**Hand-over after the customer visit: a small robot arm for machine tending**

The customer builds press-feeding and lathe-loading cells and sells them through regional dealers. Today they buy in other people's arms. They want a floor-standing six-axis industrial robot arm of their own, 300 a year. The control cabinet is a separate project.

What it must do:
- Carry 6 kg, gripper included, at up to 3 g downward (weight and acceleration together), with the load's centre at the tool face.
- Reach 982 mm from the base axis to the wrist centre.
- Turn at 360°/s at base, shoulder and wrist bend, and at 450°/s at elbow, forearm roll and tool flange.
- Turn ±175° at the base, ±180° in roll and ±360° at the flange.
- Repeat within ±0.1 mm.

What it must fit:
- Existing plinths: four M16 bolts on a 200 mm square.
- Existing grippers: six M6 screws on a 45 mm circle.
- The cabinet's lead, which ends in a size 24B heavy-duty connector. The supply is single-phase 220 V, 2.5 kW.

Where it works: in fenced cells to ISO 10218, among coolant, swarf and the odd hose-down, so IP65. If the control fails, the base must still not swing more than 15° past its range and wrap its cables.

Dealers install and service it with hand tools. At most 60 kg, so that a workshop crane lifts it onto the plinth. They must be able to restore each axis's zero without measuring gear, and any battery must be changed without losing the zero. They also hang their own valves and hoses on the arm, and want threads for them.

Cost: no more than 5,000 US dollars for the finished arm without its cabinet. At 300 a year the customer won't pay for expensive tooling. Processes and suppliers are ours to choose.

The designer's answer:

**What 6 kg at full stretch asks**

I start with estimated masses: upper arm 6.0 kg, elbow with its drives 10.1, forearm 6.9, wrist 2.7. Stretched out level, the shoulder holds 9.81 × (6 × 1.02 + 2.7 × 0.92 + 6.9 × 0.70 + 10.1 × 0.42 + 6 × 0.20) ≈ 185 N m. At 3 g that is 555 N m. The same sum from the elbow gives about 75 and 225 N m. Roll and bend each hold about 9 N m with the load 130 mm off their axis, 27 at 3 g. About the base axis the stretched arm has some 18 kg m², so at 360°/s it stores ½ × 18 × 6.28² ≈ 355 J.

**Spending the 982 mm**

The shoulder stands 90 mm ahead of the base axis and 370 mm up. The upper arm is 390 mm. The forearm runs 483 mm forward from a point 136 mm above the elbow, which makes √(483² + 136²) = 502 mm. Together: 982 mm. The offset lets the roll drive sit above the elbow drive instead of in line with it.

**An upper arm on one side only**

An arm with two cheeks would be stiffer, but its second cheek would close the far end of the shoulder and elbow drums, where the motors come out. With one cheek, each motor leaves through a cap without parting a joint. The price is a tilting load on the reducer's bearing. Elbow, forearm, wrist and payload weigh 252 N and hang about 90 mm beside that bearing: 23 N m at rest. That is small beside the up to 245 N m that the bearing passes on when J1 swings the stretched arm. A motor takes its brake along, though, and the arm would fall, so shoulder and elbow each need a bolted lock for that work, built for twice the 185 and 75 N m above, since the masses are estimates.

**Hollow joints where cables turn**

A motor on the base axis would be simplest, but it would block the way for the cables. So the J1 motor hangs 55 mm beside the axis and drives a hollow reducer through 28 and 60 teeth. J4 does the same with a belt.

**No motor in the wrist**

A 100 W servo is 97 mm long. Between bend axis and flange it would push the load from 130 to 227 mm, and J5 would need about 45 N m at 3 g (3 × 9.81 × 6 × 0.227 = 40 for the load, the rest for the wrist itself), above its peak of 43. Its cable would also cross the bend. So both wrist motors lie across the fork's root, one above the other. J6 goes by belt, cross shaft and mitre gears to a reducer under the wrist. The controller must correct J6 whenever J5 bends.

**Motor and reducer for each axis**

All motors run to 6,000 rpm. J1 to J3 have cycloidal reducers for shock, J4 to J6 light strain-wave units. Belts and gears stay on the fast side, where the reducer divides their errors by 37 or more.

- J1: 750 W, 79:1, 98 N m rated and 245 peak. 245 / 18 gives full speed in about 0.5 s.
- J2: 1 kW, 81:1. 3.18 × 81 × 0.8 = 206 N m against 185; peak 612 against 555.
- J3: 550 W, 79:1, 98 N m against 75; peak 245 against 225.
- J4: 200 W, 75:1, 25 N m against 9; peak 56 against 27.
- J5: 100 W, 100:1, 22 N m against 9; peak 43 against 27.
- J6: 100 W, 62.5:1, 14 N m. A centred load asks no holding torque.

At the J2 joint, sixteen M5 screws on a 100 mm circle carry 612 / 0.05 = 12 kN by friction. At 6 kN each, since their heads bear on cast aluminium, and a friction of 0.15 they hold 14 kN. The forearm's neck, 96 mm outside and 84 inside, sees about 4 MPa at 3 g, so stiffness sets its size.

**Castings at 300 a year**

The cost aim decides here. Milled from solid, the upper arm would start as a billet of about 18 kg and end near 3.4 kg. Die-casting tools for six large pieces would never pay back. Sand-cast A356 needs only patterns. It asks for walls of about 6 to 8 mm, 1.2° of draft and 2.5 mm of stock on machined faces. Grey iron would weigh 2.7 times as much and break the 60 kg limit.

The wrist body is milled from 6061, because bores that must meet squarely enter it from three sides. Covers are laser-cut 5052. The two wrist drives have the same motor plate, cover and pulleys, and both bevel shafts share one drawing, which also serves the cost.

**Stopping the base when control fails**

A fixed lug would cost some of the ±175°. The turret's lug is about 9° wide, so it meets a lever that swings over and rests on a buffer at 176° either way. Each buffer is a mild steel tube, 15 × 2 mm, estimated to fold at 28 kN: 28 kN × 13 mm = 364 J, enough for the swing alone. A drive still pushing at its peak adds 245 × 0.17 = 42 J, and the spinning rotor and gears, by their drawn sizes, some 25 J, which makes 422 / 28 = 15 mm. The arm overruns by about 10°, and the tube is then renewed. J1's servo stage is itself locked to 360°/s and 245 N m, which is 60 × 79 = 4,740 rpm and 245 / (79 × 0.8) = 3.9 N m at the motor, whatever the controller asks: at 6,000 rpm the arm would turn at 6,000 / 79 × 6 = 456°/s and store some 570 J, too much for the tube. Shoulder and elbow have safety-rated soft limits.

**Cables that twist instead of dragging**

The leads allow 360° of twist a metre. In the barrel they hang in a loop, so that half a metre twists: 175° / 0.5 m = 350° a metre. Half a metre also twists for J4. Between turret and elbow the harness runs in a 25 mm conduit, inside the upper arm and in two short bows outside it. No lead crosses J5.

**Water out, grease in**

The motors and outputs of J1 to J3 and both round caps have O-rings, the reducers' flanges a film of sealant, and turning joints lip seals. Thin covers would bow over rubber sheet, so all but the wrist lid, which has an O-ring, lie on soft foam with a steel ring at each screw. Stiffer plates get nitrile. The gear rooms of J1 to J3, of the mitre gears and of J6 each have a plugged grease inlet and outlet that are reached from outside.

**Assembly and the dealer's bench**

The J1 motor goes into the base with its gear housing, then follow the stop, the turret with the J1 reducer, the J2 drive, upper arm and elbow. The wrist is built into the forearm, and the forearm is bolted to the J4 ring. The wrist motors are plugged outside their cheeks and pushed home. Covers go on last, and then the lifting bar.

Slings could slip and drop the arm, so the crane lifts it by an M8 eye, rated 140 kg, in a steel bar on two of the elbow's pads. The bare arm stands at zero for this. By estimate its centre of mass then lies 15 mm off the eye's line and half a metre below, so it hangs within 2° of upright. The brakes of shoulder and elbow each hold 9.81 × (10.1 × 0.03 + 6.9 × 0.31 + 2.7 × 0.48 - 53 × 0.02) ≈ 26 N m, and the weaker one can hold 173. Unbolted, the arm can tip: its centre of mass may lie 110 + 15 = 125 mm ahead of the base axis, and the foot ends at 116.5. So it travels bolted to its pallet, and the hook is taut before those bolts come out and stays taut until the four floor bolts are tight. Then the bar comes off.

The encoders' back-up cell sits on its own lid in the rear plate, beside a free holder for the next one. The leads have service loops, so the lid draws out with the encoders plugged. J1 to J5 each have a pair of 5 mm notches, and one key in both sets the axis to zero. J6's two notches lie 36 mm apart in height, so a second, stepped key joins them, at 135°. Its foot lies flat on the bare tool face and keeps it upright. Both keys are to come with the arm.

**Check against the brief**

The model below doesn't have the locks that shoulder and elbow need for motor removal, and they hold up its release. The two zeroing keys are still to be drawn as well.

- Payload at 3 g: not shown yet. At peak J2 has 10% to spare and J3 9%, on estimated masses, so the parts must be weighed first. J2's 185 of 206 N m must also be worked out for heat in its closed drum. The bought reducers' tilting ratings are still to be confirmed.
- Reach: met, 982 mm.
- Speeds: met on ratio. J5 needs exactly 6,000 rpm and J3 5,925, so neither has a reserve, and the motors' maker must confirm the torque left there.
- Base, roll and flange ranges: met, ±175°, ±180° and ±360°. The base's stop sits at 176°, the others have none. Cable life is to be tested, since the twist at J1 and J4 is near its limit and the conduit bends to about its permitted 50 mm radius.
- Repeatability: to be tested. 0.1 mm at 1.02 m is only 20 seconds of arc at the shoulder, so we need the reducers' lost motion from their makers.
- Plinth, gripper and connector: met, with four 18 mm holes on a 200 mm square, six M6 on 45 mm and size 24B.
- Supply: to be tested. The motors' ratings add up to 2.7 kW, so a cycle must not load all six fully at once. J2 alone would take 612 × 6.28 / 0.8 = 4.8 kW at peak torque and full speed, so the cabinet must cap the drives' total.
- IP65: to be tested.
- ISO 10218: to be assessed with the cabinet.
- Base overrun: about 11° past the range on paper if J1 keeps to its limits and the tube folds by 15 mm, to be tested. These are settings in the cabinet, a separate project, so its makers must lock them before the arm first runs. The folding force and stroke want a crush test under the slanting lever, since a tube 20 mm deep has hardly more than 14 mm to give. That is too little, so it must get longer. A full-speed hit dents the lug, so turret, upper arm and reducers need inspection afterwards. It also tilts J2's bearing with about 355 / 0.18 = 2 kN m; whether bearing and screws hold that must be worked out before release.
- Mass: met by estimate; the nominal 50 kg may come out at about 53. The first lift by the eye goes just off the floor, since the centre of mass is an estimate too.
- Service with hand tools: missed at shoulder and elbow, whose motors can't come out safely without locks. Where the castings can take these is still to be worked out: twice the load is 370 / 0.077 = 4.8 kN at the shoulder's rim and 150 / 0.0635 = 2.4 kN at the elbow's, where the upper arm's rim is only 6 mm thick and its floor 8 to 9.
- Zero: met on paper once the keys are drawn, to be tested. On J1 to J5, 0.1 mm of play makes at most 0.13°, at J5's 46 mm. J6 needs the stepped key: by eye, 0.5 mm at the flange's rim would be 1°. With the key, 0.05 mm of play in each notch and as much lean make 0.15 mm at 26 mm from the axis, or 0.3°.
- Battery: met. With a single cell the arm would have to stay powered during the change, which puts hands into a live base. So the encoder board has two holders, and a diode at each so that neither cell charges the other: the new one goes in before the old comes out, mains locked off.
- Threads for valves and hoses: met, four M6 on the elbow and four on the upper arm. Two on the elbow carry the lifting bar until the arm is bolted down.
- Cost: not costed, so the 5,000 dollars aren't shown; motors, reducers and castings need quotes first. Sand castings, laser-cut covers and repeated pieces serve it.

Two more risks remain. The reducers' outlines must be matched to the units we buy, and the first castings need an X-ray at their heavy places.

design.py (build123d, millimetres) builds the pieces and their assembly, and ends with product, the parts list, where each made piece names the folder of its shop programs. Its other words: bodies: what moves as one, the first standing still; joins: how the copies of a body hold; joints: a tree, each at 0 in the pose drawn; stops: copies that meet at the end of a range; couples: gears, screws, belts and cables; followers: pushed along until they touch; cables: drawn only; order: each copy with the way it comes from, and how far; show: about six seconds of the product at work; stands: false if it is held, hung or bolted down; mounted: what a wall, door or bench holds; pushed: stays until it is moved on; yearly: how many are made in a year; spec: the ratings, loads, sizes and flows of such a product; drives: what moves each axis; tools: tool points with their payload. Part 1 of 5:

FILE: design.py
"""Six-axis industrial arm: 6 kg payload, 982 mm reach. It stands with every axis at zero, the flange down."""

import math
from collections import namedtuple
from functools import cache

from build123d import *


def polar(r, angle):
    return r * math.cos(math.radians(angle)), r * math.sin(math.radians(angle))


def circle(pcd, count, start=0, step=None):
    """Places on a pitch circle."""
    return [polar(pcd / 2, start + k * (step or 360 / count)) for k in range(count)]


def corners(x, y, x0=0, y0=0):
    return [(x0 - x, y0 - y), (x0 + x, y0 - y), (x0 + x, y0 + y), (x0 - x, y0 + y)]


def oblong(x0, x1, y0, y1, r):
    return [(x0, y0, r), (x1, y0, r), (x1, y1, r), (x0, y1, r)]


Screws = namedtuple("Screws", "at size length norm", defaults=["ISO4762"])
Servo = namedtuple("Servo", "watts torque frame pilot pilot_h pcd bolt flange shaft reach key stator brake encoder grams lead_d")
Reducer = namedtuple("Reducer", "ratio flange_d flange body_d body back core_d out_d out_z cup_d cup_top shaft_d shaft_z hollow")
Pulley = namedtuple("Pulley", "teeth bore hub_d set_screw key flange_outside grams")
Plate = namedtuple("Plate", "d t bore spigot_d sunk")
Sleeve = namedtuple("Sleeve", "seat_d tube_d bore length")
Inlet = namedtuple("Inlet", "angle seat_r wall_r length")

# ---------------------------------------------------------------- sizes

# Axes
SHOULDER_FORWARD, SHOULDER_HEIGHT = 90, 370
UPPER_ARM, ELBOW_OFFSET, FOREARM, WRIST = 390, 136, 483, 130

# Shop standards
DRAFT = 1.2  # from the parting of each casting
SLOPE = math.tan(math.radians(DRAFT))
WALL, THIN_WALL, STOCK = 7, 6, 2.5  # cast walls, and stock on machined faces
BLEND = 6  # where cast bodies meet
LEAD_IN = 0.5  # chamfer on pilots and seats
EDGE_BREAK = 0.4  # chamfer on the cut edges that a hand meets; on the foot's top corners, round the valve pads and before the fork's lid it is cut but not drawn
FIT, PRESS, RUN = 0.04, 0.1, 0.05  # a pilot's play, a plastic sleeve's excess, the gap in a bought unit's bearings
BEARING_PRESS, SMALL_BEARING_PRESS = 0.02, 0.01  # a bearing's seat is N7, a small one's K7
SPIGOT = 2  # how far a reducer's output stands in its link
SEAM = 1
GASKET_T, GASKET = 1, 0.85  # soft nitrile sheet, free and squeezed
PITCH = {3: 0.5, 4: 0.7, 5: 0.8, 6: 1, 8: 1.25, 36: 1.5}
CLEARANCE = {3: 3.4, 4: 4.5, 5: 5.5, 6: 6.6, 8: 9}
DRILL_POINT = 140
DOWEL_D, DOWEL_L = 5, 10
DOWEL_FLOAT = 1  # a reducer's dowel stands in a slot of its link, this much longer than wide
CORD, CORD_SEAT, CORD_GROOVE = 1.5, 1.2, 2.2  # O-rings, squeezed by a fifth
SMALL_O_RING, LARGE_O_RING, J1_O_RING, J1_OUTPUT_O_RING, WRIST_O_RING = 52, 72, 120, 104, 60
J2_OUTPUT_O_RING, J3_OUTPUT_O_RING, ROOT_O_RING = 84, 64, 92
PORT, PORT_PLUG_L, PLUG_RUN = 6, 6, 1.6  # each gear room is filled with NLGI 00 reducer grease through an M6 inlet for a nipple, and has an outlet; plugs shut both from outside
EXTENSION_D, EXTENSION_BORE, EXTENSION_AF, EXTENSION_HEAD = 8, 3, 10, 9  # brings the inlet of J1, J2 or J3 out through the casting
GROMMET_HOLE, GROMMET_L, GROMMET_FLANGE, GROMMET_SQUEEZE = 12, 6, (15, 1.5), 0.35  # seals it in the wall
FOAM_T, FOAM = 1.5, 1  # closed-cell foam seals under the thin covers, squeezed by a third down to a steel ring at each screw
COVER_SPACER, FLOOR_SPACER, LOCK_WASHER = (3.2, 5, FOAM), (4.3, 7, FOAM), (4.3, 8, 0.9)  # bore, diameter and thickness

# Zeroing: both links of J1 to J5 have a notch at their seam, and the axis stands at zero when one 5 mm key lies in both
ZERO_W, ZERO_L, ZERO_DEPTH = 5, 6, 3
J1_ZERO, J2_ZERO, J3_ZERO, J4_ZERO = 135, 180, 180, 15  # where they lie round their axes

# Motor leads: six ETFE cores of 600 V under a screen and a thin PUR sleeve, laid loose for 360 degrees of twist a metre; encoder leads likewise
HEAVY_D, POWER_D, SIGNAL_D, EARTH_D = 6.5, 6, 4.5, 3.5
BUNDLE_R, SEAL_RINGS, SEAL_L, SEAL_SQUEEZE = 8.5, (6.5, 8.5), 10, 0.6  # the ring in which they lie, and the grommets that grip power and encoder leads
CONDUIT_D, CONDUIT_RINGS = 25, (4.3, 7.4)  # corrugated PUR, 20 inside, made for moving bends of R50; the rings in which power and encoder leads lie in it

# AC servos with shaft seal, brake and absolute encoder, 6,000 rpm; origin in the flange's face
J1_MOTOR = Servo(750, 2.39, 80, 70, 3, 90, 6, 10, 19, 35, 6, 62, 36, 24, 2700, HEAVY_D)
J2_MOTOR = J1_MOTOR._replace(watts=1000, torque=3.18, stator=75, grams=3200)
J3_MOTOR = J1_MOTOR._replace(watts=550, torque=1.75, stator=52, grams=2300, lead_d=POWER_D)
J4_MOTOR = Servo(200, 0.64, 60, 50, 3, 70, 5, 7, 14, 30, 5, 45, 33, 22, 1150, POWER_D)
WRIST_MOTOR = Servo(100, 0.32, 40, 30, 2.5, 46, 4, 5, 8, 25, 3, 52, 28, 17, 620, POWER_D)
PLUG_H, PLUG_W, PLUG_L = 9, 14, 14
SHAFT_FLAT = 0.5

# Reducers with their own output bearings and seals; origin in the face that is screwed to the housing, z toward the output
# Their ratings are those of catalogue units; their outlines and bolt circles are sized to the housings
J1_GEAR = Reducer(37, 147, (0, 12), 118, (-16, 28), 0, 92, 112, 34, 44, 22, 54, -22, 31)
J2_GEAR = Reducer(81, 138, (0, 12), 116, (-29, 12), 8, 84, 112, 21, 30, 4, 30, -34, 16)
J3_GEAR = Reducer(79, 112, (0, 10), 94, (-25, 10), 7, 64, 90, 19, 30, 4, 30, -32, 14)
J4_GEAR = Reducer(50, 95, (0, 8), 76, (-28, 8), 7, 52, 70, 15, 40, 3, 30, -49, 21)
J5_GEAR = Reducer(80, 79, (-6, 0), 63, (-6, 16), 5, 50, 34, 20, 42, 8, 8, -26, 0)
J6_GEAR = Reducer(50, 78, (0, 9), 61, (-1.5, 33), 5, 50, 34, 38, 42, 16, 18, -29, 0)
J6_CLAMP_HEADS, J6_CASE_SEAM = circle(55, 16), (23, 0.4)
PLANET_ROOM = 4  # behind the carrier of a cycloidal reducer

# Base: origin on the floor
BARREL_R, BARREL_H = 116, 224
FOOT_HALF, FOOT_T, FOOT_CORNER, FOOT_BLEND = 116.5, 20, 17, 9
FOOT_HOLES, FOOT_HOLE_D = corners(100, 100), 18  # four M16 floor bolts on a 200 mm square
FOOT_SEAT_D, FOOT_SEAT = 34, 18  # the foot's top slopes for its draft, so it is spot-faced for the washers
FOOT_PINS, FOOT_PIN = [(100, -74), (-100, 74)], (8, 10)  # two reamed holes underneath locate it
FOOT_RELIEF_W, FOOT_RELIEF = 116, 3
BOX_BACK, BOX_HALF, BOX_BOTTOM, BOX_TOP, BOX_CORNER = -190, 72, 7, 196, 30
BOX_SOLE_BACK, BOX_SOLE_HALF, BOX_SOLE = -176, 70, 3.5  # a step under the box
BOX_RIM, BOX_RIM_T = 16, 14
FLOOR_Z, FLOOR_OPENING, FLOOR_RECESS_D, FLOOR_RECESS = 15, 170, 202, 6
FLOOR_PLATE_D, FLOOR_PLATE_T, REAR_PLATE_T = 200, 2, 5
DECK_D, DECK_T, LEDGE_R, LEDGE_T = 214, 12, 90, 13
LEDGE_NOTCH = oblong(60, 99, -44, 44, 15)  # lets the J1 motor pass
DECK_SCREWS = Screws(circle(196, 8, 40, 40), 6, 25)
DECK_DOWEL, DECK_GROOVE = [polar(98, 180)], -4.5
FLOOR_SCREWS = Screws(circle(186, 12), 4, 10, "ISO7380")
PLUG_Z = 50  # the heavy-duty connector, size 24B: four M4 on 130 x 32
CONNECTOR_SCREWS = Screws(corners(65, 16, 0, PLUG_Z), 4, 16)
CONNECTOR_CUT_OUT, CONNECTOR_FLANGE, CONNECTOR_BODY = (108, 35), (142, 50, 4), (122, 50, 25)
HOOD, LATCH, INSERT_DEPTH = (120, 42, 53), (8, 24, 42), 16
REAR_SCREWS = Screws([(-64, 115), (64, 115), (-61, 177), (61, 177), (0, 187), (0, 15)], 4, 12, "ISO7380")
BOARD_W, BOARD_H, BOARD_T, BOARD_Z, POST_L, POST_D = 100, 76, 1.6, 128, 12, 4.2
BOARD_SCREWS = Screws(corners(45, 33), 3, 6)
HATCH_PLAY, HATCH_LAND, BATTERY_LID_T = 1.5, 8, 3  # the board sits on a lid of its own, so a cell is changed with the connector fast and the encoders plugged
BATTERY_LID_SCREWS = Screws([*corners(55.5, 28, 0, BOARD_Z), *corners(25, 43.5, 0, BOARD_Z)], 3, 8, "ISO7380")
BOARD_SOCKETS = [(x, y) for y in (-27, -16) for x in (-22, 0, 22)]  # one for each encoder
CELLS_AT, CELL_PEG_D = [(0, 28.5), (0, 11)], 2.6  # two holders for AA back-up cells, 17 wide, each on two pegs: the new cell goes in before the old one comes out
CELL_PEGS = [(x + side * 23.2, y - side * 6) for x, y in CELLS_AT for side in (-1, 1)]
BOARD_INLET, SOCKET_H, POST_THREAD, POST_HEAD = (0, -3), 6, 6.5, (4.3, 1.5)

# J1 end stop, on the rear box. The turret's lug is 9 degrees wide, so the lever that it meets swings over, and lies on a buffer at 176 degrees, either way.
# A buffer is a mild steel tube that folds at 28 kN. In 13 mm it takes the 360 J of the stretched arm at full speed, while J1 runs on 9 degrees; it is then renewed
STOP_FLOOR, STOP_TOP, STOP_BACK, STOP_FRONT, STOP_CORNER = 189, 222, -153, -120, 5.5
STOP_HALF, STOP_WING, STOP_BACK_HALF, STOP_SOLE, STOP_NOTCH_R = 41, 11, 21, 3, 5
STOP_PIVOT_Z, STOP_PLAY, STOP_PAD, STOP_ROOF = 203, 0.2, 16, 6
PIVOT_D, PIVOT_END_D, PIVOT_PRESS, PIVOT_HEAD, PIVOT_ROOM = 14, 12, 0.03, (17, 3), 3
LEVER_T, LEVER_L, LEVER_HUB_R, LEVER_WAIST, LEVER_FLARE, LEVER_LEAN = 15, 40, 10.5, 5, 10, 26
BUFFER_D, BUFFER_WALL, BUFFER_L, BUFFER_AT, BUFFER_SLANT = 15, 2, 22, 12, 46
BUFFER_PEG, BUFFER_DRAIN, FOLD_ROOM = (DOWEL_D + 0.01, 4), 2, (18, 3)
STOP_SCREWS = Screws([(-145, -15), (-145, 15)], 8, 50)

# J1 gear housing and gears: origin on the axis, in the housing's top face
GEAR_MODULE, PINION_TEETH, WHEEL_TEETH, BACKLASH = 1.25, 28, 60, 0.05
J1_OFFSET = GEAR_MODULE * (PINION_TEETH + WHEEL_TEETH) / 2
HUB_D, HUB_DEPTH, CUP_D, CUP_DEPTH, J1_MOTOR_DEPTH = 152, 27, 100, 45, 56
DECK_WEB, DECK_RIM_R, DECK_RIM_GAP, SPOT_FACE_D, SPOT_FACE = 9, 92, 32, 12, 2
MOTOR_PAD = oblong(-27, J1_OFFSET + 41, -41, 41, 14)
SEAT_DEPTH, WHEEL_ROOM_D, WHEEL_ROOM_DEPTH, PINION_ROOM_D, PINION_ROOM_DEPTH = 18, 84, 37, 42, 40
WHEEL_W, WHEEL_BORE, WHEEL_HEAD_D, WHEEL_HEAD = 12, 35, 8, 4.4
PINION_W, PINION_HUB_D, PINION_HUB, PINION_LIFT, PINION_SET_SCREW = 14, 30, 13, 8, 5
J1_CASE_SCREWS = Screws(circle(134, 10, 45, 30), 6, 35)
J1_OUTPUT_SCREWS = Screws(circle(72, 8, 22.5), 6, 55)
J1_OUTPUT_SEAT = -9  # the carrier's through bolts bear here
J1_DOWEL = [polar(48, 0)]
WHEEL_SCREWS = Screws(circle(45, 6), 4, 12)
J1_SLEEVE, SLEEVE_O_RING_DEPTH = Sleeve(29, 28, 25, 110), 44
STEEL_PRESS, SLEEVE_FOOT, SEAL_TRACK, TRACK_RAMP = 0.05, 4, 20, 3  # the J1 sleeve is steel, hardened and ground where the lip runs
SLEEVE_COLLAR, SLEEVE_COLLAR_T, BARB, BARB_L, BARB_PLAY, SLEEVE_MOUTH = 4, 2, 0.35, 4, 0.15, (0.8, 2)
J1_SEAL = (J1_SLEEVE.tube_d, 38, 7)  # in the turret, running on the sleeve
J1_INLET, J1_INLET_DEPTH = Inlet(90, CUP_D / 2, BARREL_R, 68), 33.5  # from the barrel's far side into the foot of the wheel's room
TIE_POST, TIE_AT, TIE_W, TIE_T = (-81, -20), (-76, 0), 4.8, 1.2  # the harness is tied to a post under the deck, and hangs in a loop from there
TIE_POST_L, TIE_POST_AF, TIE_POST_THREAD, TIE_POST_STUD, TIE_POST_FACE, TIE_DROP = 80, 7, 4, 7, (10, 1), 74
EARTH_SCREW, LUG_L, LUG_T = Screws([(-8, -28)], 4, 12), 14, 2  # on the bare face of the motor's pad
ACCESS_D = 8  # holes in the base's floor, for the key of the motor's two outer screws

# Turret: origin on the J1 axis, in the skirt's lower face
TURRET_Z = BARREL_H + SEAM
SHOULDER_UP = SHOULDER_HEIGHT - TURRET_Z
SKIRT_R, SKIRT_H, SKIRT_CROWN, SKIRT_WALL = 116.5, 41, 49, 8
LUG_R, LUG_W, LUG_H = 131, 20, 16
LUG_PAD_R, LUG_PAD_RAMP, LUG_PAD_FOOT_R, LUG_PAD_FOOT = 98, 12, 105.5, (1, 7)  # a pad inside the skirt backs the stop lug; its foot is set back, clear of the deck screws' heads
DRUM_FACE = 85  # both drums meet the upper arm this far from the middle
SHOULDER_R, SHOULDER_END = 77, 85
NECK_HALF, NECK_TOE, NECK_EDGE = 60, 84, 12
TURRET_GLAND = (-48, 90)
GLAND_BOSS_R, GLAND_FACE, GLAND_THREAD, GLAND_WALL = 31, 75, 36, 12
GLAND_AF, GLAND_NUT, GLAND_D, GLAND_L, GLAND_MOUTH, GLAND_BORE = 45, 8, 49, 27, 34, 26
BELL_MOUTH, CONDUIT_SEAT, SEAL_AT = 7, 8, 8  # in the gland, the conduit ends outside the casting's face and the grommet inside it
TURRET_SEAT, TURRET_HUB_R, TURRET_BORE = J1_GEAR.out_z - SEAM, 62, 34
J1_OUTLET_R, J1_OUTLET_Z, J1_OUTLET_PLUG, DUCT_R, DUCT_END = 41, 40, 8, 9, 118  # the grease rises through the reducer, and leaves above it by a duct in the skirt's far side
SHOULDER_RIM, SHOULDER_OPENING = 17, 130
J2_CASE_SCREWS = Screws(circle(126, 12, 15), 5, 20)
J2_ARM_SCREWS = Screws(circle(100, 16), 5, 20)
J2_PLATE = Plate(108, 13, 40, 108, 0)
J2_INLET, CHANNEL_D, CHANNEL_DEPTH = Inlet(105, J2_PLATE.d / 2, SHOULDER_R + 0.7, 26), 4, 6.5  # from the drum's top, by a cross hole in the motor plate to its bore
J2_POST, J2_TIE, J2_TIE_AT, J2_BUNDLE_R = polar(50, 200), polar(59.5, 200), 62, (HEAVY_D + SIGNAL_D) / 2  # the motor's two leads are tied to a post on its plate
J2_OUTLET = [polar(37, 12)]  # it leaves through the upper arm
J2_PLATE_SCREWS = Screws(circle(96, 4), 6, 20)
GEAR_SCREW = Screws([(0, 0)], 6, 16)  # holds the input gear on the J2 and on the J3 motor
J2_DOWEL = [polar(34, 90 + 11.25)]
CAP_RIM, CAP_PLAY, CAP_SPIGOT, CAP_SKIN, CAP_GROOVE = 10, 0.3, 7, 4, -3.5
CAP_SEAT, CAP_NOTCH, CAP_EDGE = 5, 10, 1.5
SHOULDER_CAP = (156, 11)
SHOULDER_CAP_SCREWS = Screws(circle(142, 4, 45), 4, 12)

# Upper arm: origin on the J2 axis, in the robot's middle plane; pairs are (out from the middle, up from J2)
ARM_PARTING = 118
ARM_LOW_R, ARM_HIGH_R, ARM_WAIST_ARC = 78, 64, 1070
ARM_OUTSIDE = [(130, -80), (163.5, 170), (122, 455)]
ARM_INSIDE = [(88, -80), (114, 200), (88, 456)]
ARM_EDGE, POCKET_EDGE = 4, 1.5
ARM_GROOVE_R, ARM_GROOVE = 12, [(162.5, 124), (156, 290)]
ARM_BOSS_R, ARM_BOSS_PITCH, ARM_BOSSES, ARM_BOSS_THREAD, ARM_BOSS_DEPTH = 10, 49, [(167.5, 127), (162.5, 283)], 6, 9
ARM_BOSS_BACK = 16  # each boss goes on inside, so that its hole stays blind
Eye = namedtuple("Eye", "up pocket_r tip floor seat seat_r cup_d")
LOW_EYE = Eye(0, 71, 80, 115, 118, 58, 141)
HIGH_EYE = Eye(UPPER_ARM, 57, UPPER_ARM - 55, 110, 113, 46, 115)
TIP_R, TIP_FLOOR = 28, 119
TUNNEL_D, TUNNEL_OUT, ARM_HOLLOW = 31, 133.5, (70, 322)  # the conduit runs up inside the arm
BUSH_AT, BUSH_L = (103, 317), 14  # a rubber bush grips and seals it in the tip of each pocket

# Elbow housing: origin on the J3 axis, in the middle plane
ELBOW_R, ELBOW_END = 63.5, 68
HEAD_HALF, HEAD_FLAT, HEAD_BACK, HEAD_FRONT, HEAD_TAPER = 66, 50, -95, 121, 31
CHIN = [(99, 75), (59, -60), (-55, -60), (-92, 75)]  # side view of the neck between drum and box
CHIN_HALF, CHIN_CHAMFER, CHIN_CORNER, ELBOW_EDGE = 49, 12, 14, 10
PAD_X, PAD_W, PAD_L, PAD_H, PAD_END_R = (-60, 38), 12, 74, 12 + STOCK, 6.5
PAD_HOLES, PAD_THREAD, PAD_THREAD_DEPTH = [(x, y) for x in PAD_X for y in (-25, 25)], 6, 10  # for the user's valves
LIFT_SCREWS, LIFT_BAR_W, LIFT_BAR_T, LIFT_EYE_AT = Screws([(x, -25) for x in PAD_X], 6, 25), 20, 16, (20, -25)  # a bar on two of these threads carries the crane's eye, near the line of the centre of mass; it comes off after the lift
LIFT_THREAD, LIFT_COLLAR, LIFT_RING = (8, 13), (20, 6), (36, 20, 8)  # eye bolt DIN 580 M8, rated 140 kg
ELBOW_GLAND = (-12, ELBOW_OFFSET)
ELBOW_RIM, ELBOW_OPENING, HEAD_RIM, HEAD_RIM_T, HEAD_WALL, ELBOW_COVER_T = 14, 108, 11, 15, 13, 3
ELBOW_COVER_SCREWS = Screws([*circle(121, 4), *corners(52, 52)], 4, 12, "ISO7380")
J3_CASE_SCREWS = Screws(circle(103, 12, 15), 4, 16)
J3_ARM_SCREWS = Screws(circle(77, 16), 4, 16)
J3_PLATE, PLATE_HEAD_D = Plate(105, 14, 40, 64, 4.4), 8
J3_PLATE_SCREWS = Screws(circle(86, 4), 4, 16)
J3_INLET = Inlet(195, J3_PLATE.d / 2, ELBOW_R + 0.7, 14)
J3_OUTLET = [polar(27, -30)]
J3_DOWEL = [polar(26, 90 + 11.25)]
ELBOW_CAP = (127, 10)
ELBOW_CAP_SCREWS = Screws(circle(118, 4), 4, 12)

# Belts and bought pulleys, HTD 5M (ISO 13050)
BELT_PITCH, BELT_LINE, BELT_W, BELT_BACK = 5, 0.57, 9, 1.7
GROOVE_R, GROOVE_DEPTH, GROOVE_FLARE, TOOTH_TIP = 1.6, 2.2, 6, 0.43
PULLEY_HUB, PULLEY_FLANGE, PULLEY_FLANGE_RISE, PULLEY_W = 7, 1.5, 2, 10.5
J4_MOTOR_PULLEY, J4_PULLEY = Pulley(20, 14, 26, 4, J4_MOTOR.key, False, 25), Pulley(30, 30, 42, 4, 0, False, 40)
MOTOR_PULLEY, WRIST_PULLEY = Pulley(16, 8, 18, 4, WRIST_MOTOR.key, False, 16), Pulley(20, 8, 18, 4, WRIST_MOTOR.key, True, 25)

# J4 drive, from the elbow box's front face
RING_D, RING_T = 126, 20
RING_CUP_D, RING_SPIGOT_D, RING_SPIGOT, RING_PLAY, SEAL_W = 103, 84, 3, 0.1, 6
J4_CASE_SCREWS = Screws(circle(85, 8, 22.5), 4, 16)
RING_SCREWS = Screws(circle(46, 8), 4, 16)
ROOT_SCREWS = Screws(circle(113, 9, -30, 30), 5, 20)
ROOT_DOWEL = [polar(56.5, -90)]
J4_DROP, J4_PLATE_X, J4_PLATE_T = 49.4, 63, 8  # belt 225-5M; the plate's front face, from the J3 axis
J4_PLATE_HALF, J4_PLATE_TOP, J4_PLATE_EAR = 50, 24, 25
J4_PLATE_SCREWS = Screws(corners(42, 13, 0, -14), 4, 16)
RIB_T, RIB_PAD_D, RIB_PAD, RIB_EDGE, RIB_TOP = 7, 17, 2.5, 31, 12  # the plate lies on four pads of two ribs, which lead the motor's heat into the box
JACK_AT, JACK_SCREW, JACK_BOSS = (J4_PLATE_X - J4_PLATE_T / 2, 18), (6, 40), (16, 53)  # pushes the plate down to tighten the belt
GAUGE_AT, GAUGE_PLUG = (79, -27), 8  # a plugged hole in the far wall, through which the belt's tension is read
J4_SLEEVE = Sleeve(19, 18.6, 16, 90)
RING_POST, WRIST_BUNDLE_R = polar(17, 22.5), 3.9  # the wrist's four cables are tied to a post on the ring
COUPLING, COUPLING_AT, COUPLING_EAR = (36, 26, 20), (-1, 18), 1.6  # they are parted at a plug behind the elbow's cover, so that the belt slips over them; their contacts go into its housing after threading
COUPLING_EARS = [(0, -18), (0, 18)]
COUPLING_SCREWS = Screws([(COUPLING_AT[0] + x, COUPLING_AT[1] + y) for x, y in COUPLING_EARS], 3, 6)
BRACKET_X, BRACKET_T, BRACKET_LUG_D, BRACKET_LUG_L, BRACKET_FACE_D = -67, 3, 10, 8, 12  # the plug's bracket lies on two lugs in the box; its front face, from the J3 axis
BRACKET_SCREWS = Screws([(-38, -43.5), (38, -43.5)], 4, 12)  # low in the corners, clear of the J4 motor's way in and of the key for its plate
TAB_NECK, TAB_HEAD, TAB_EAR = 7, 3, 3  # the cables are tied to its tab, so that their twist ends before the contacts
TENSION, PILOT_PLAY = 3, 0.6  # travel of a motor plate in its slots, and its play round the motor's pilot
SLOT_WASHER = (4.3, 9, 0.8)  # ISO 7089 M4, under each screw that stands in a slot

# Forearm: origin at the wrist centre
ROOT_X = HEAD_FRONT + SEAM + RING_T - FOREARM
ROOT_D, ROOT_T, ROOT_COLLAR_R, ROOT_COLLAR, TUBE_R = 125, 12, 51.5, 4, 48
FLUTE_R, FLUTE_ANGLE, FLUTE_START, FLUTE_DEPTH = 17, 31, -316, 5
FORK_R, FORK_LENGTH, FORK_NEAR, FORK_FAR, FORK_GAP, FORK_THROAT, FORK_EDGE = 51, 108, 86, 75, 41, -77, 2
NOSE_BOSS_Y, NOSE_BOSS_R, NOSE_HOLE = 47, 10, (4, 6)  # the cheek's inner face cuts the boss to a D
COVER_R, COVER_T, COVER_EAR, COVER_EAR_AT = 47, 2, 4, 45.5
FOAM_TAB = 5  # of the foam round each screw
COVER_SCREWS = Screws([*corners(27, 41, -FORK_LENGTH / 2), (-FORK_LENGTH - COVER_EAR_AT, 0), (COVER_EAR_AT, 0)], 3, 8)
FORK_LID_X, FORK_LID_W, FORK_LID_HALF, FORK_LID_LAND, FORK_LID_DRAIN = -107, 29, 63, 5.5, 7
FORK_LID, FORK_LID_RECESS = (oblong(FORK_LID_X - FORK_LID_W / 2 - drain, FORK_LID_X + FORK_LID_W / 2 + play, -FORK_LID_HALF - play, FORK_LID_HALF + play, 5 + play)
                             for play, drain in ((0, 0), (0.5, FORK_LID_DRAIN)))  # the seat runs out behind the lid, so that it drains
FORK_LID_SEAT, FORK_LID_THREAD, LID_T = 47.5, 8, 2
FORK_LID_SCREWS = Screws([(FORK_LID_X, y) for y in (-57, 0, 57)], 3, 8)
FORK_WINDOWS = [oblong(FORK_LID[0][0] + FORK_LID_LAND, FORK_LID[1][0] - FORK_LID_LAND, *ends, 5) for ends in ((6, 38), (-46, -6))]  # through these the J5 motor is steadied while its plate is screwed down
TUBE_BORE, TRAY_R, MOTOR_ROOM_R, MOTOR_ROOM_TOP, NEAR_WEB, FAR_WEB, COVER_BOSS_R = (42, 37), 41, 45, 43.5, 57, 49, 4
WRIST_MOTOR_AT, MOTOR_WINDOW, WRIST_PLATE_T = (-105.5, 20.5), (-138, -2), 5  # belts 305-5M
LEAD_WINDOW = oblong(-145, -124, -15, 10, 5)  # a motor's power lead leaves its plug toward the forearm's axis, and follows it in through here
PLATE_SEAT, J5_SEAT_D = oblong(-130, -81, -19, 6, 6), 81
MOTOR_WAY = [(-128, -3, 4.2), (-82.5, -3, 4.2), (-82.5, 37.3, 4.2), (-85.8, 41.7, 4.2), (-128, 41.7, 9.5)]  # milled through each tray, clear of the plate over its whole travel
WRIST_PLATE_SCREWS = Screws([(-11, -29), (11, -29)], 4, 12)  # from the motor's axis
J5_CASE_SCREWS = Screws(circle(71, 8, 22.5), 4, 14)
SUPPORT_BEARING, SUPPORT_AT, SUPPORT_SHOULDER_D = (50, 65, 7), 46.5, J5_GEAR.body_d  # 6810; its shoulder is bored in line with the J5 reducer's seat
SUPPORT_BOSS, J5_SEAL = 54, (SUPPORT_BEARING[0], SUPPORT_SHOULDER_D, 5)  # a lip seal in the shoulder keeps water off it, and runs on the hard-anodised cartridge
SNAP_GROOVE_D, SNAP_GROOVE, SNAP_W, SNAP_T, SNAP_GAP = 66.2, 1.6, 2.3, 1.5, 5  # a snap ring SB 65 keeps its outer ring against the shoulder; the inner ring floats
SUPPORT_MOUTH, SUPPORT_MOUTH_D = 58, 72  # a tapered collar on the boss takes the ring's groove

# Wrist body: origin at the wrist centre
WRIST_HALF, WRIST_CORNER, WRIST_TOP, WRIST_BOTTOM = 39, 12, 47.5, -84
WRIST_LID_SCREWS = Screws(corners(31, 31), 3, 8)
J6_CASE_SCREWS = Screws(circle(70, 8, 22.5), 4, 16)
GREASE_Z, GREASE_PLUG = -79, 4
WRIST_PORTS = [(0, 36), (0, -16), (0, -54)]  # in its back: inlet and outlet of the bevels' room, and the outlet of the J6 reducer's
J5_ZERO, J6_ZERO = (WRIST_HALF - 2.5, FORK_GAP + 4.5, WRIST_TOP - ZERO_DEPTH), 180  # ends and floor of the J5 notch; at 135 degrees the flange's notch stands under the one in the wrist's back
WRIST_ROOM_D, WRIST_ROOM_FLOOR, WRIST_WALL, NOSE_SEAT = 56, -24, 10, 21
J5_OUTPUT_SCREWS = Screws(circle(24, 8), 4, 16)

# The two bevel cartridges: heights from the gears' apex
MITRE_MODULE, MITRE_TEETH, MITRE_FACE, MITRE_BACK, MITRE_HUB_D, MITRE_SET_SCREW = 1.25, 22, 6, 25, 20, 4
MITRE_SCREW_AT, MITRE_BACKLASH = 20.5, 0.04
SHIM = (8, 14, 0.5)  # DIN 988, between each gear and its spacer; its thickness is picked at assembly to set the mesh, with the J6 shaft pushed toward the apex
SHAFT_BEARING = (10, 22, 6)  # 6900
SHAFT_END_D, SHAFT_COLLAR_D, SHAFT_START, SHAFT_END, SHAFT_PULLEY = 8, 13, 11, 73, 54.5
JOURNAL_D, JOURNAL_SET_BACK = SHAFT_BEARING[0] + 0.01, 0.5  # ground, and hardened where the lip runs; each ends short of the shim or hub beside it
BEARING_AT, CLIP_D, CLIP_T, CLIP_GROOVE = (29, 44), 23, 1, 1.1
CARTRIDGE_NOSE_D, CARTRIDGE_NOSE, CARTRIDGE_END, CARTRIDGE_BORE = 36, 25.5, 53.5, 17
CARTRIDGE_FLOAT = 0.06  # off its journal, so that the support bearing still floats on it when it is hard-anodised and warm
CARTRIDGE_SCREWS = Screws(circle(42, 4, 45), 3, 20)
CARTRIDGE_SEAL, CARTRIDGE_GROOVE = (SHAFT_BEARING[0], CARTRIDGE_BORE, 3), 34
SHAFT_KEY, SHAFT_KEY_L, SHAFT_KEY_DEPTH, SHAFT_KEYS_AT = WRIST_MOTOR.key, 8, 1.8, (18, 59.5)  # as wide as the wrist motors' keys, so that all the pulleys share one keyway
WAVE_SCREW, WAVE_WEB, WAVE_THREAD = Screws([(0, 0)], 3, 8), 3, 6  # draws the J6 wave generator against the shaft's end

FLANGE_D, FLANGE_T, FLANGE_NOTCH_AT = 55, 10, 45
TOOL_HOLES, TOOL_THREAD, TOOL_PILOT = circle(45, 6, 15), 6, 10
TOOL_PIN = [polar(22.5, FLANGE_NOTCH_AT + 180)]  # a reamed hole that clocks the tool
FLANGE_SCREWS, FLANGE_HEAD_D, FLANGE_HEAD = Screws(circle(24, 6, 15), 4, 10), 8, 4.4

# ---------------------------------------------------------------- features that many pieces share

ADD, CUT, KEEP = Mode.ADD, Mode.SUBTRACT, Mode.INTERSECT
CENTRE = ((0, 0),)
NEAR = Plane.XZ  # looks out from the upper arm's side: x forward, y up
FAR = Plane((0, 0, 0), x_dir=(1, 0, 0), z_dir=(0, 1, 0))
FRONT = Plane.YZ
BACK = Plane((0, 0, 0), x_dir=(0, -1, 0), z_dir=(-1, 0, 0))
UP = Plane.XY
DOWN = Plane((0, 0, 0), x_dir=(1, 0, 0), z_dir=(0, 0, -1))


def moved(plane, x=0, y=0, z=0):
    """The plane with its origin at that point of its own."""
    return Plane(plane.from_local_coords((x, y, z)), x_dir=plane.x_dir, z_dir=plane.z_dir)


def flipped(plane):
    return Plane(plane.origin, x_dir=plane.x_dir, z_dir=-plane.z_dir)


def spun(plane, angle):
    """The plane, turned about its own z."""
    return Plane(plane.location * Rot(0, 0, angle))


def within(frame, plane):
    """A plane of a piece, where that piece sits."""
    return Plane(frame.location * plane.location)


def radial(angle, r, z):
    """Looks away from the z axis, from that place on a rim."""
    return Plane((*polar(r, angle), z), x_dir=(0, 0, 1), z_dir=(*polar(1, angle), 0))


def shifted(places, dx, dy):
    return [(x + dx, y + dy, *r) for x, y, *r in places]


def outline(points):
    """A sketch through (x, y) corners; a third number rounds that corner."""
    with BuildSketch() as sketch:
        Polygon(*[p[:2] for p in points], align=None)
        for x, y, r in (p for p in points if len(p) == 3):
            fillet(sketch.vertices().sort_by_distance((x, y, 0))[0], r)
    return sketch.sketch


def wrapped(a, ra, b, rb):
    """A sketch of two circles with their outer tangents."""
    a, b = Vector(a), Vector(b)
    way = (b - a).normalized()
    lean = math.degrees(math.acos((ra - rb) / (b - a).length))
    left, right = way.rotate(Axis.Z, lean), way.rotate(Axis.Z, -lean)
    with BuildSketch() as sketch:
        with BuildLine():
            ThreePointArc(a + left * ra, a - way * ra, a + right * ra)
            Line(a + right * ra, b + right * rb)
            ThreePointArc(b + right * rb, b + way * rb, b + left * rb)
            Line(b + left * rb, a + left * ra)
        make_face()
    return sketch.sketch


def grown(shape, amount):
    with BuildSketch() as sketch:
        add(outline(shape) if isinstance(shape, list) else shape)
        offset(amount=amount)
    return sketch.sketch


def prism(shape, z0, z1, plane=UP, mode=ADD, taper=0):
    """Extrudes a sketch, or a list of corners, from one height of the plane to another."""
    sketch = outline(shape) if isinstance(shape, list) else shape
    extrude(plane.offset(z0) * sketch, abs(z1 - z0), dir=plane.z_dir * math.copysign(1, z1 - z0), taper=taper, mode=mode)


def drafted(shape, near, far, parting=0, mode=ADD):
    """Extrudes a side view to both sides of a casting's parting, with draft."""
    sketch = outline(shape) if isinstance(shape, list) else shape
    with BuildPart(mode=Mode.PRIVATE) as halves:
        extrude(NEAR.offset(parting) * sketch, near - parting, taper=DRAFT)
        extrude(FAR.offset(-parting) * sketch.mirror(Plane.XZ), far + parting, dir=(0, 1, 0), taper=DRAFT)
    add(halves.part, mode=mode)


def turned(profile, plane=UP, mode=ADD):
    """Revolves (radius, height) corners about the plane's z."""
    revolve(plane.location * Plane.XZ.location * outline(profile), Axis(plane.origin, plane.z_dir), mode=mode)


def rounds(d, z0, z1, plane=UP, at=CENTRE, mode=ADD):
    """Round bosses, or flat-bottomed holes, between two heights."""
    with Locations(*[moved(plane, x, y, (z0 + z1) / 2) for x, y in at]):
        Cylinder(d / 2, abs(z1 - z0), mode=mode)


def holes(profile, plane, at):
    """Cuts a revolved tool at each place."""
    with BuildPart(mode=Mode.PRIVATE) as tool:
        revolve(Plane.XZ * outline(profile), Axis.Z)
    with Locations(*[moved(plane, x, y) for x, y in at]):
        add(tool.part, mode=CUT)


def point(d):
    return d / 2 / math.tan(math.radians(DRILL_POINT / 2))


def drilled(d, depth, plane=UP, at=CENTRE):
    holes([(0, 0), (d / 2, 0), (d / 2, -depth), (0, -depth - point(d))], plane, at)


def thread_depth(size):
    return 2.5 * size


def tapped(size, plane, at, depth=None):
    """Threads at their major diameter, with the drill's run three pitches further."""
    depth, core = depth or thread_depth(size), size - PITCH[size]
    floor = depth + 3 * PITCH[size]
    holes([(0, 0), (size / 2, 0), (size / 2, -depth), (core / 2, -depth), (core / 2, -floor), (0, -floor - point(core))], plane, at)


def seat(d, depth, plane=UP, at=CENTRE):
    """A bored pilot or bearing seat with its lead-in."""
    holes([(0, 0), (d / 2 + LEAD_IN, 0), (d / 2, -LEAD_IN), (d / 2, -depth), (0, -depth)], plane, at)


def port(plane, at, length, size=PORT, depth=PORT_PLUG_L + PLUG_RUN):
    """A thread for a plug, drilled on into the room behind it."""
    rounds(size, 0, -depth, plane, at, CUT)
    drilled(size - PITCH[size], length, plane, at)


def zero_path(r, angle):
    """The middle line of a zeroing notch, from outside a rim of that radius."""
    return [polar(r + 2 * ZERO_W, angle), polar(r - ZERO_DEPTH + ZERO_W / 2, angle)]


def notch(path, depth, plane):
    prism(wrapped(path[0], ZERO_W / 2, path[1], ZERO_W / 2), 0, -depth, plane, CUT)


def dowel_fit(tight):
    return DOWEL_D + (-0.02 if tight else 0.03)


def reamed(d, depth, plane, at, drill):
    holes([(0, 0), (d / 2, 0), (d / 2, -depth), (drill / 2, -depth), (drill / 2, -depth - 1), (0, -depth - 1 - point(drill))], plane, at)


def dowel_hole(plane, at, tight=False):
    """Reamed for half a dowel: pressed in one piece, sliding in the other."""
    reamed(dowel_fit(tight), DOWEL_L / 2 + 1, plane, at, DOWEL_D - 0.2)


def dowel_slot_plan(place, pilot=CENTRE[0]):
    """It points at the pilot, so that the pilot alone centres the link and the dowel only clocks it."""
    run = (Vector(place) - Vector(pilot)).normalized() * DOWEL_FLOAT / 2
    return wrapped(Vector(place) - run, dowel_fit(False) / 2, Vector(place) + run, dowel_fit(False) / 2)


def dowel_slot(plane, at):
    for place in at:
        prism(dowel_slot_plan(place), 0, -DOWEL_L / 2 - 1, plane, CUT)


def faces_on(shape, plane):
    return [face for face in shape.faces().filter_by(GeomType.PLANE) if face.normal_at().dot(plane.z_dir) > 0.999 and abs(plane.to_local_coords(face.center()).Z) < 0.01]


def break_rims(part, *planes):
    """Breaks the outer edges of the cut faces that lie in these planes."""
    for plane in planes:
        chamfer([edge for face in faces_on(part, plane) for edge in face.outer_wire().edges()], EDGE_BREAK)


def break_mouths(d, plane, at=CENTRE):
    """Countersinks holes that lie open in the skin."""
    holes([(0, 1), (d / 2 + EDGE_BREAK + 1, 1), (0, -d / 2 - EDGE_BREAK)], plane, at)


def groove_radii(bore):
    return bore / 2 - 0.2, bore / 2 - 0.2 + CORD_GROOVE


def o_ring_groove(bore, z, way=-1):
    """In a face."""
    inner, outer = groove_radii(bore)
    turned([(inner, z), (outer, z), (outer, z + way * CORD_SEAT), (inner, z + way * CORD_SEAT)], mode=CUT)


def spigot_groove(seat_d, z):
    """For an O-ring round a spigot that goes into this seat."""
    turned(corners(CORD_SEAT, CORD_GROOVE / 2, seat_d / 2, z), mode=CUT)


def bolt_circle(motor):
    return circle(motor.pcd, 4 if motor.frame > 40 else 2, 45)


def motor_height(gear, motor_plate):
    return gear.body[0] + SPIGOT - motor_plate.t


def motor_seat(motor, plane):
    """Pilot for a motor, with the recess of its O-ring."""
    rounds(motor.pilot + 6, 0, -CORD_SEAT, plane, mode=CUT)
    rounds(motor.pilot + FIT, 0, -motor.pilot_h - 0.5, plane, mode=CUT)


def keyway(shaft, key):
    """Half its width, and its reach from the axis (ISO/R 773)."""
    return key / 2, shaft / 2 + key / 2 - 0.2


# ---------------------------------------------------------------- the castings: outer bodies and cored rooms


def drum(r, near, far, plane):
    """A cast drum across the parting, of that radius at its near end."""
    turned([(0, -far), (r + (near - far) * SLOPE, -far), (r + near * SLOPE, 0), (r, near), (0, near)], plane)


def drum_room(r, bore, rim, opening, far, plane):
    """The room in a drum, narrowed to the reducer's seat at one end and the cap's rim at the other."""
    cap, gear = opening / 2 - STOCK, bore / 2 - STOCK
    turned([(0, -far), (cap, -far), (cap, CAP_RIM - far), (r, CAP_RIM + 7 - far, 5), (r, DRUM_FACE - rim - 4, 5), (gear, DRUM_FACE - rim), (gear, DRUM_FACE), (0, DRUM_FACE)], plane)


def gland_boss(at, root):
    turned([(0, root), (GLAND_BOSS_R + (GLAND_FACE - root) * 0.1, root), (GLAND_BOSS_R, GLAND_FACE, 3), (0, GLAND_FACE)], moved(NEAR, *at))


def gland_room(at, root):
    turned([(0, root), (GLAND_BOSS_R - 8, root), (GLAND_BOSS_R - 8, GLAND_FACE - GLAND_WALL, 2.5), (0, GLAND_FACE - GLAND_WALL)], moved(NEAR, *at))


def blend(part, r, wanted=lambda edge: True):
    """Fillets the edges along which the last feature met the body."""
    fillet([edge for edge in part.edges(Select.NEW) if wanted(edge)], r)


def box_section(inset=0, crown=0):
    """The rear box seen from behind."""
    half, low, high = BOX_HALF - inset, BOX_BOTTOM + inset, BOX_TOP - inset
    sides = [(half, low, 4), (half, high - crown, BOX_CORNER - inset), (-half, high - crown, BOX_CORNER - inset), (-half, low, 4)]
    return [*sides[:2], (0, high), *sides[2:], (0, low - crown)] if crown else sides

@cache
def base_skin():
    reach, belly = FOOT_HALF * 1.5, FOOT_HALF * (1 + SLOPE)
    foot = oblong(-FOOT_HALF, FOOT_HALF, -FOOT_HALF, FOOT_HALF, FOOT_CORNER)
    with BuildPart() as skin:
        turned([(0, 0), (reach, 0), (reach, FOOT_T - 1.5), (BARREL_R, FOOT_T + 1.5, FOOT_BLEND), (BARREL_R, BARREL_H), (0, BARREL_H)])
        prism([*foot[:2], (belly, 0), *foot[2:], (-belly, 0)], -1, BARREL_H + 1, mode=KEEP)
        prism(box_section(crown=BOX_HALF * SLOPE), BOX_BACK, -BARREL_R / 2, FRONT)
        blend(skin, BLEND / 2, lambda edge: edge.center().Z > FOOT_T)
        drafted(oblong(BOX_SOLE_BACK, -BARREL_R / 2, BOX_BOTTOM - BOX_SOLE, FLOOR_Z, 2), BOX_SOLE_HALF, BOX_SOLE_HALF)
    return skin.part


@cache
def base_room():
    inside, ledge = BARREL_R - WALL, BARREL_H - DECK_T - LEDGE_T
    with BuildPart() as box:
        prism(oblong(WALL - BOX_HALF, BOX_HALF - WALL, FLOOR_Z, BOX_TOP - WALL - 1, 4)[:2] + box_section(WALL + 1)[1:3], BOX_BACK + BOX_RIM_T, -BARREL_R / 2, FRONT)
        fillet(box.faces().sort_by(Axis.X)[0].edges(), 3)
    with BuildPart() as room:
        turned([(0, 0), (FLOOR_OPENING / 2, 0), (FLOOR_OPENING / 2, FLOOR_Z - 0.5), (inside, FLOOR_Z - 0.5, 5), (inside, ledge - 3, 5), (LEDGE_R, ledge), (LEDGE_R, BARREL_H), (0, BARREL_H)])
        prism(LEDGE_NOTCH, ledge - 10, BARREL_H)
        add(box.part)
        prism(box_section(BOX_RIM), BOX_BACK, -BARREL_R, FRONT)
        prism(oblong(STOP_BACK - 12, STOP_FRONT + 7, -STOP_HALF - 6, STOP_HALF + 6, 9), BOX_TOP - WALL, STOP_FLOOR - STOP_ROOF, mode=CUT, taper=10)
        prism(oblong(STOP_BACK - 3, STOP_BACK + 19, -STOP_BACK_HALF - 5, STOP_BACK_HALF + 5, 9), BOX_TOP - WALL, STOP_FLOOR - STOP_PAD, mode=CUT, taper=10)
    return room.part


def deck_rim(r, depth):
    """The raised band on which the gear housing lies, open where the motor hangs."""
    band = outline([(DECK_RIM_R, -DECK_WEB), (r, -DECK_WEB), (r, -depth), (DECK_RIM_R + 1, -depth)])
    revolve(Rot(0, 0, DECK_RIM_GAP) * Plane.XZ.location * band, Axis.Z, 360 - 2 * DECK_RIM_GAP)


@cache
def gear_housing_skin():
    with BuildPart() as skin:
        lean = 1.5 * SLOPE
        turned([(0, 0), (DECK_D / 2 - FIT, 0), (DECK_D / 2 - FIT, -DECK_WEB), (HUB_D / 2, -DECK_WEB, 3), (HUB_D / 2 - (HUB_DEPTH - DECK_WEB) * lean, -HUB_DEPTH),
                (CUP_D / 2, -HUB_DEPTH, 3), (CUP_D / 2 - (CUP_DEPTH - HUB_DEPTH) * lean, -CUP_DEPTH, 4), (0, -CUP_DEPTH)])
        prism(MOTOR_PAD, DECK_WEB, J1_MOTOR_DEPTH, DOWN, taper=DRAFT)
        deck_rim(DECK_D / 2 - FIT, DECK_T)
    return skin.part


SHOULDER_AXIS = moved(NEAR, SHOULDER_FORWARD, SHOULDER_UP)


def neck_section():
    """Side view of the turret's neck: it leaves the drum at 45 degrees in front, and runs down over the gland behind."""
    gx, gz = TURRET_GLAND
    back, low = gx - GLAND_BOSS_R - 5, SKIRT_H - 10
    chest, nape = shifted([polar(SHOULDER_R + 1, -45), polar(SHOULDER_R - 1, 130)], SHOULDER_FORWARD, SHOULDER_UP)
    return [(back, low), (NECK_TOE, low), chest, (SHOULDER_FORWARD + 20, SHOULDER_UP + 20), nape, (back, gz + 19, 36)]


def neck(section, half, edge):
    with BuildPart() as body:
        drafted(section, half, half)
        sides = [e for face in body.faces().filter_by(Axis.Y) for e in face.edges()]
        fillet([e for e in sides if e.center().Z > SKIRT_H and math.hypot(e.center().X - SHOULDER_FORWARD, e.center().Z - SHOULDER_UP) > SHOULDER_R - WALL], edge)
    return body.part


J1_OUTLET, J1_OUTLET_FACE = [polar(J1_OUTLET_R, 90)], radial(90, DUCT_END, J1_OUTLET_Z)


def duct(mode):
    """The boss along the skirt's crown, through which the J1 grease outlet is drilled."""
    length = DUCT_END - NECK_HALF + WALL
    turned([(0, 0), (DUCT_R, 0, 1.5), (DUCT_R + length * SLOPE, -length), (0, -length)], J1_OUTLET_FACE, mode)


@cache
def turret_skin():
    with BuildPart() as skin:
        turned([(0, 0), (SKIRT_R, 0), (SKIRT_R, SKIRT_H + 4, 6), (0, SKIRT_CROWN + 2)], spun(UP, 90))
        add(neck(neck_section(), NECK_HALF, NECK_EDGE))
        blend(skin, BLEND, lambda edge: edge.center().X < NECK_HALF)
        drum(SHOULDER_R, DRUM_FACE, SHOULDER_END, SHOULDER_AXIS)
        blend(skin, BLEND)
        gland_boss(TURRET_GLAND, NECK_HALF - NECK_EDGE)
        blend(skin, BLEND / 2)
        drafted([(SKIRT_R - 5, 0.3), (LUG_R, 0.3, 1.5), (LUG_R, LUG_H, 1.5), (SKIRT_R - 5, LUG_H)], LUG_W / 2, LUG_W / 2)
        duct(ADD)
    return skin.part


@cache
def turret_room():
    with BuildPart() as room:
        add(neck(grown(neck_section(), -WALL), NECK_HALF - WALL, NECK_EDGE - WALL))
        split(bisect_by=UP.offset(SKIRT_CROWN))
        drum_room(SHOULDER_R - THIN_WALL, J2_GEAR.body_d, SHOULDER_RIM, SHOULDER_OPENING, SHOULDER_END, SHOULDER_AXIS)
        gland_room(TURRET_GLAND, NECK_HALF - 2 * WALL)
    return room.part


@cache
def skirt_room():
    inside, hub = SKIRT_R - SKIRT_WALL, TURRET_SEAT - SPIGOT - STOCK
    with BuildPart() as room:
        turned([(0, 0), (inside, 0), (inside, SKIRT_H - 3, 6), (TURRET_HUB_R + 4, SKIRT_H, 4), (TURRET_HUB_R, hub), (0, hub)])
        duct(CUT)
        prism([(LUG_PAD_FOOT_R, LUG_PAD_FOOT[0], 1.5), (SKIRT_R, LUG_PAD_FOOT[0]), (SKIRT_R, SKIRT_H), (LUG_PAD_R - BLEND, SKIRT_H), (LUG_PAD_R, SKIRT_H - BLEND, BLEND),
               (LUG_PAD_R, LUG_PAD_RAMP, 3), (LUG_PAD_FOOT_R, LUG_PAD_FOOT[1], 2)], -inside, inside, NEAR, CUT)
    return room.part


def arm_plan(inset=0):
    """The upper arm from the side: two eyes, and a waist of two arcs that touch both."""
    low, high, arc = ARM_LOW_R - inset, ARM_HIGH_R - inset, ARM_WAIST_ARC + inset
    z = ((arc + low) ** 2 - (arc + high) ** 2 + UPPER_ARM ** 2) / (2 * UPPER_ARM)
    centre, top = Vector(math.sqrt((arc + low) ** 2 - z ** 2), z), Vector(0, UPPER_ARM)
    a, b = centre.normalized() * low, top + (centre - top).normalized() * high
    with BuildSketch() as plan:
        with BuildLine():
            ThreePointArc((-a.X, a.Y), (0, -low), a)
            ThreePointArc(a, (centre.X - arc, z), b)
            ThreePointArc(b, (0, UPPER_ARM + high), (-b.X, b.Y))
            ThreePointArc((-b.X, b.Y), (arc - centre.X, z), (-a.X, a.Y))
        make_face()
    return plan.sketch


def arch(points, inset=0):
    """The disc, seen from the front, whose rim runs through three points of the upper arm."""
    arc = Edge.make_three_point_arc(*[(-out, up) for out, up in points])
    with BuildSketch() as disc:
        with Locations(arc.arc_center):
            Circle(arc.radius - inset)
    return disc.sketch


def facing(part, way):
    """The upper arm's arched faces: -1 the outer, 1 the inner."""
    return [face for face in part.faces() if face.normal_at().Y * way > 0.9 and face.geom_type != GeomType.PLANE]


ARM_FACE = DRUM_FACE + SEAM
ARM_ACROSS = (-ARM_LOW_R - 1, ARM_LOW_R + 1, FRONT)


@cache
def arm_skin():
    with BuildPart() as hollow:
        prism(arch(ARM_INSIDE), *ARM_ACROSS)
        for up, r in ((0, ARM_LOW_R), (UPPER_ARM, ARM_HIGH_R)):
            turned([(0, ARM_FACE), (r + 1.5, ARM_FACE), (r + 2.5, ARM_PARTING), (0, ARM_PARTING)], moved(NEAR, 0, up), CUT)
    with BuildPart() as skin:
        drafted(arm_plan(), ARM_OUTSIDE[1][0] + 5, -ARM_FACE, ARM_PARTING)
        prism(arch(ARM_OUTSIDE), *ARM_ACROSS, KEEP)
        fillet(facing(skin, -1)[0].edges(), ARM_EDGE)
        add(hollow.part, mode=CUT)
        fillet([edge for edge in facing(skin, 1)[0].edges() if abs(edge.center().X) > TIP_R], ARM_EDGE - 1.5)
        (y0, z0), (y1, z1) = ARM_GROOVE
        rounds(2 * ARM_GROOVE_R, -20, z1 - z0 + 20, Plane((0, -y0 - ARM_GROOVE_R, z0), x_dir=(1, 0, 0), z_dir=(0, y0 - y1, z1 - z0)), mode=CUT)
        for out, up in ARM_BOSSES:
            for side in (-1, 1):
                turned([(0, out - 9), (ARM_BOSS_R + 3, out - 9), (ARM_BOSS_R, out, 2), (0, out)], moved(NEAR, side * ARM_BOSS_PITCH / 2, up))
                blend(skin, BLEND / 2)
    return skin.part


def pocket_plan(eye, more=0):
    return wrapped((0, eye.up), eye.pocket_r + more, (0, eye.tip), TIP_R + more)


@cache
def arm_pocket(eye):
    """The drop-shaped pocket round a ring of screws."""
    with BuildPart() as pocket:
        prism(pocket_plan(eye), TIP_FLOOR, ARM_OUTSIDE[1][0] + 15, NEAR)
        fillet(pocket.faces().sort_by(Axis.Y)[-1].edges(), 3)
        axis, top = moved(NEAR, 0, eye.up), TIP_FLOOR + 4
        turned([(0, eye.floor), (eye.pocket_r - 1, eye.floor, 3), (eye.pocket_r - 1, top), (0, top)], axis)
        turned([(0, eye.floor), (eye.seat_r + 1, eye.floor), (eye.seat_r, eye.seat + STOCK), (0, eye.seat + STOCK)], axis, CUT)
    return pocket.part


@cache
def arm_shell():
    with BuildPart() as shell:
        add(arm_skin())
        add([arm_pocket(LOW_EYE), arm_pocket(HIGH_EYE)], mode=CUT)
        blend(shell, POCKET_EDGE)
    return shell.part


@cache
def arm_room():
    with BuildSketch() as plan:
        add(arm_plan(WALL))
        with Locations((0, sum(ARM_HOLLOW) / 2)):
            Rectangle(2 * ARM_LOW_R, ARM_HOLLOW[1] - ARM_HOLLOW[0], mode=KEEP)
        add([pocket_plan(eye, THIN_WALL) for eye in (LOW_EYE, HIGH_EYE)], mode=CUT)
        fillet(plan.vertices().group_by(Axis.Y)[0] + plan.vertices().group_by(Axis.Y)[-1], 4)
    with BuildPart() as room:
        prism(plan.sketch, ARM_FACE, ARM_OUTSIDE[1][0], NEAR)
        prism(arch(ARM_OUTSIDE, WALL + 1), *ARM_ACROSS, KEEP)
        prism(arch(ARM_INSIDE, -THIN_WALL), *ARM_ACROSS, CUT)
        fillet([edge for face in facing(room, -1) + facing(room, 1) for edge in face.edges()], 3)
        for out, up in ARM_BOSSES:
            for side in (-1, 1):
                turned([(0, out - ARM_BOSS_BACK), (ARM_BOSS_R - 3, out - ARM_BOSS_BACK, 2), (ARM_BOSS_R, out - 9), (0, out - 9)], moved(NEAR, side * ARM_BOSS_PITCH / 2, up), CUT)
        rounds(TUNNEL_D, LOW_EYE.tip, HIGH_EYE.tip, at=[(0, -TUNNEL_OUT)])
    return room.part


J4_AXIS = moved(FRONT, 0, ELBOW_OFFSET)


def head_section(inset=0, crown=0):
    """The elbow box seen from the front: a square with wide chamfers."""
    half, flat = HEAD_HALF - inset, HEAD_FLAT - inset * 0.4
    upper = [(half, flat, 8), (flat, half - crown, 8), *[(0, half)] * bool(crown), (-flat, half - crown, 8), (-half, flat, 8)]
    return upper + [(-x, -y, *r) for x, y, *r in upper]


HEAD_OPENING = [(x * (HEAD_HALF - HEAD_RIM), y * (HEAD_HALF - HEAD_RIM), 32) for x, y in corners(1, 1)]


def chin(inset=0):
    """The wedge under the elbow box, with its four slanted edges chamfered."""
    half, cut = CHIN_HALF - inset, CHIN_CHAMFER + inset * 0.4
    section = [(*p, CHIN_CORNER) if p[1] < 0 else p for p in CHIN]
    with BuildPart() as wedge:
        drafted(grown(section, -inset) if inset else section, half, half)
        for (x0, z0), (x1, z1) in (CHIN[:2], CHIN[2:]):
            for side in (1, -1):
                slant = Plane((x0, 0, z0), x_dir=(0, side, 0), z_dir=(x1 - x0, 0, z1 - z0))
                out = math.copysign(1, slant.y_dir.X * x0)
                prism([(half - cut + inset - 5, out * 5), (half + 5, -out * (cut + 5)), (half + 5, out * 5)], -30, 180, slant, CUT)
        if not inset:
            fillet([edge for edge in wedge.edges().filter_by(GeomType.LINE) if edge.bounding_box().size.Z > ELBOW_R], ELBOW_EDGE)
    return wedge.part


def head(inset, back, front, crown=0):
    nose = RING_D / 2 + 1 - inset * 1.2
    with BuildPart() as box:
        prism(head_section(inset, crown), back, front, J4_AXIS)
        turned([(0, back), (nose + HEAD_TAPER, back), (nose + HEAD_TAPER, HEAD_FRONT - HEAD_TAPER * 1.65), (nose, HEAD_FRONT), (0, HEAD_FRONT)], J4_AXIS, KEEP)
        if not inset:
            fillet([edge for cone in box.faces().filter_by(GeomType.CONE) for edge in cone.edges() if edge.center().X < front - 1 and edge.geom_type != GeomType.LINE], ELBOW_EDGE - 2)
    return box.part


PAD_TOP = ELBOW_OFFSET + HEAD_HALF + PAD_H


def valve_pad(x):
    """A bar with round ends across the top of the elbow box."""
    root, end = PAD_TOP - PAD_H - 4, PAD_L / 2 - PAD_END_R
    with BuildPart() as pad:
        drafted([(x - PAD_W / 2, root), (x + PAD_W / 2, root), (x + PAD_W / 2, PAD_TOP, 1.5), (x - PAD_W / 2, PAD_TOP, 1.5)], PAD_L / 2 + 1, PAD_L / 2 + 1)
        prism(wrapped((x, -end), PAD_END_R, (x, end), PAD_END_R), root, PAD_TOP, mode=KEEP)
    return pad.part


@cache
def elbow_skin():
    with BuildPart() as skin:
        add(head(0, HEAD_BACK, HEAD_FRONT, HEAD_FLAT * SLOPE))
        add(chin())
        drum(ELBOW_R, DRUM_FACE, ELBOW_END, NEAR)
        blend(skin, BLEND / 2)
        for x in PAD_X:
            add(valve_pad(x))
            blend(skin, BLEND / 2)
        gland_boss(ELBOW_GLAND, HEAD_HALF - 2)
        blend(skin, BLEND / 2)
    return skin.part
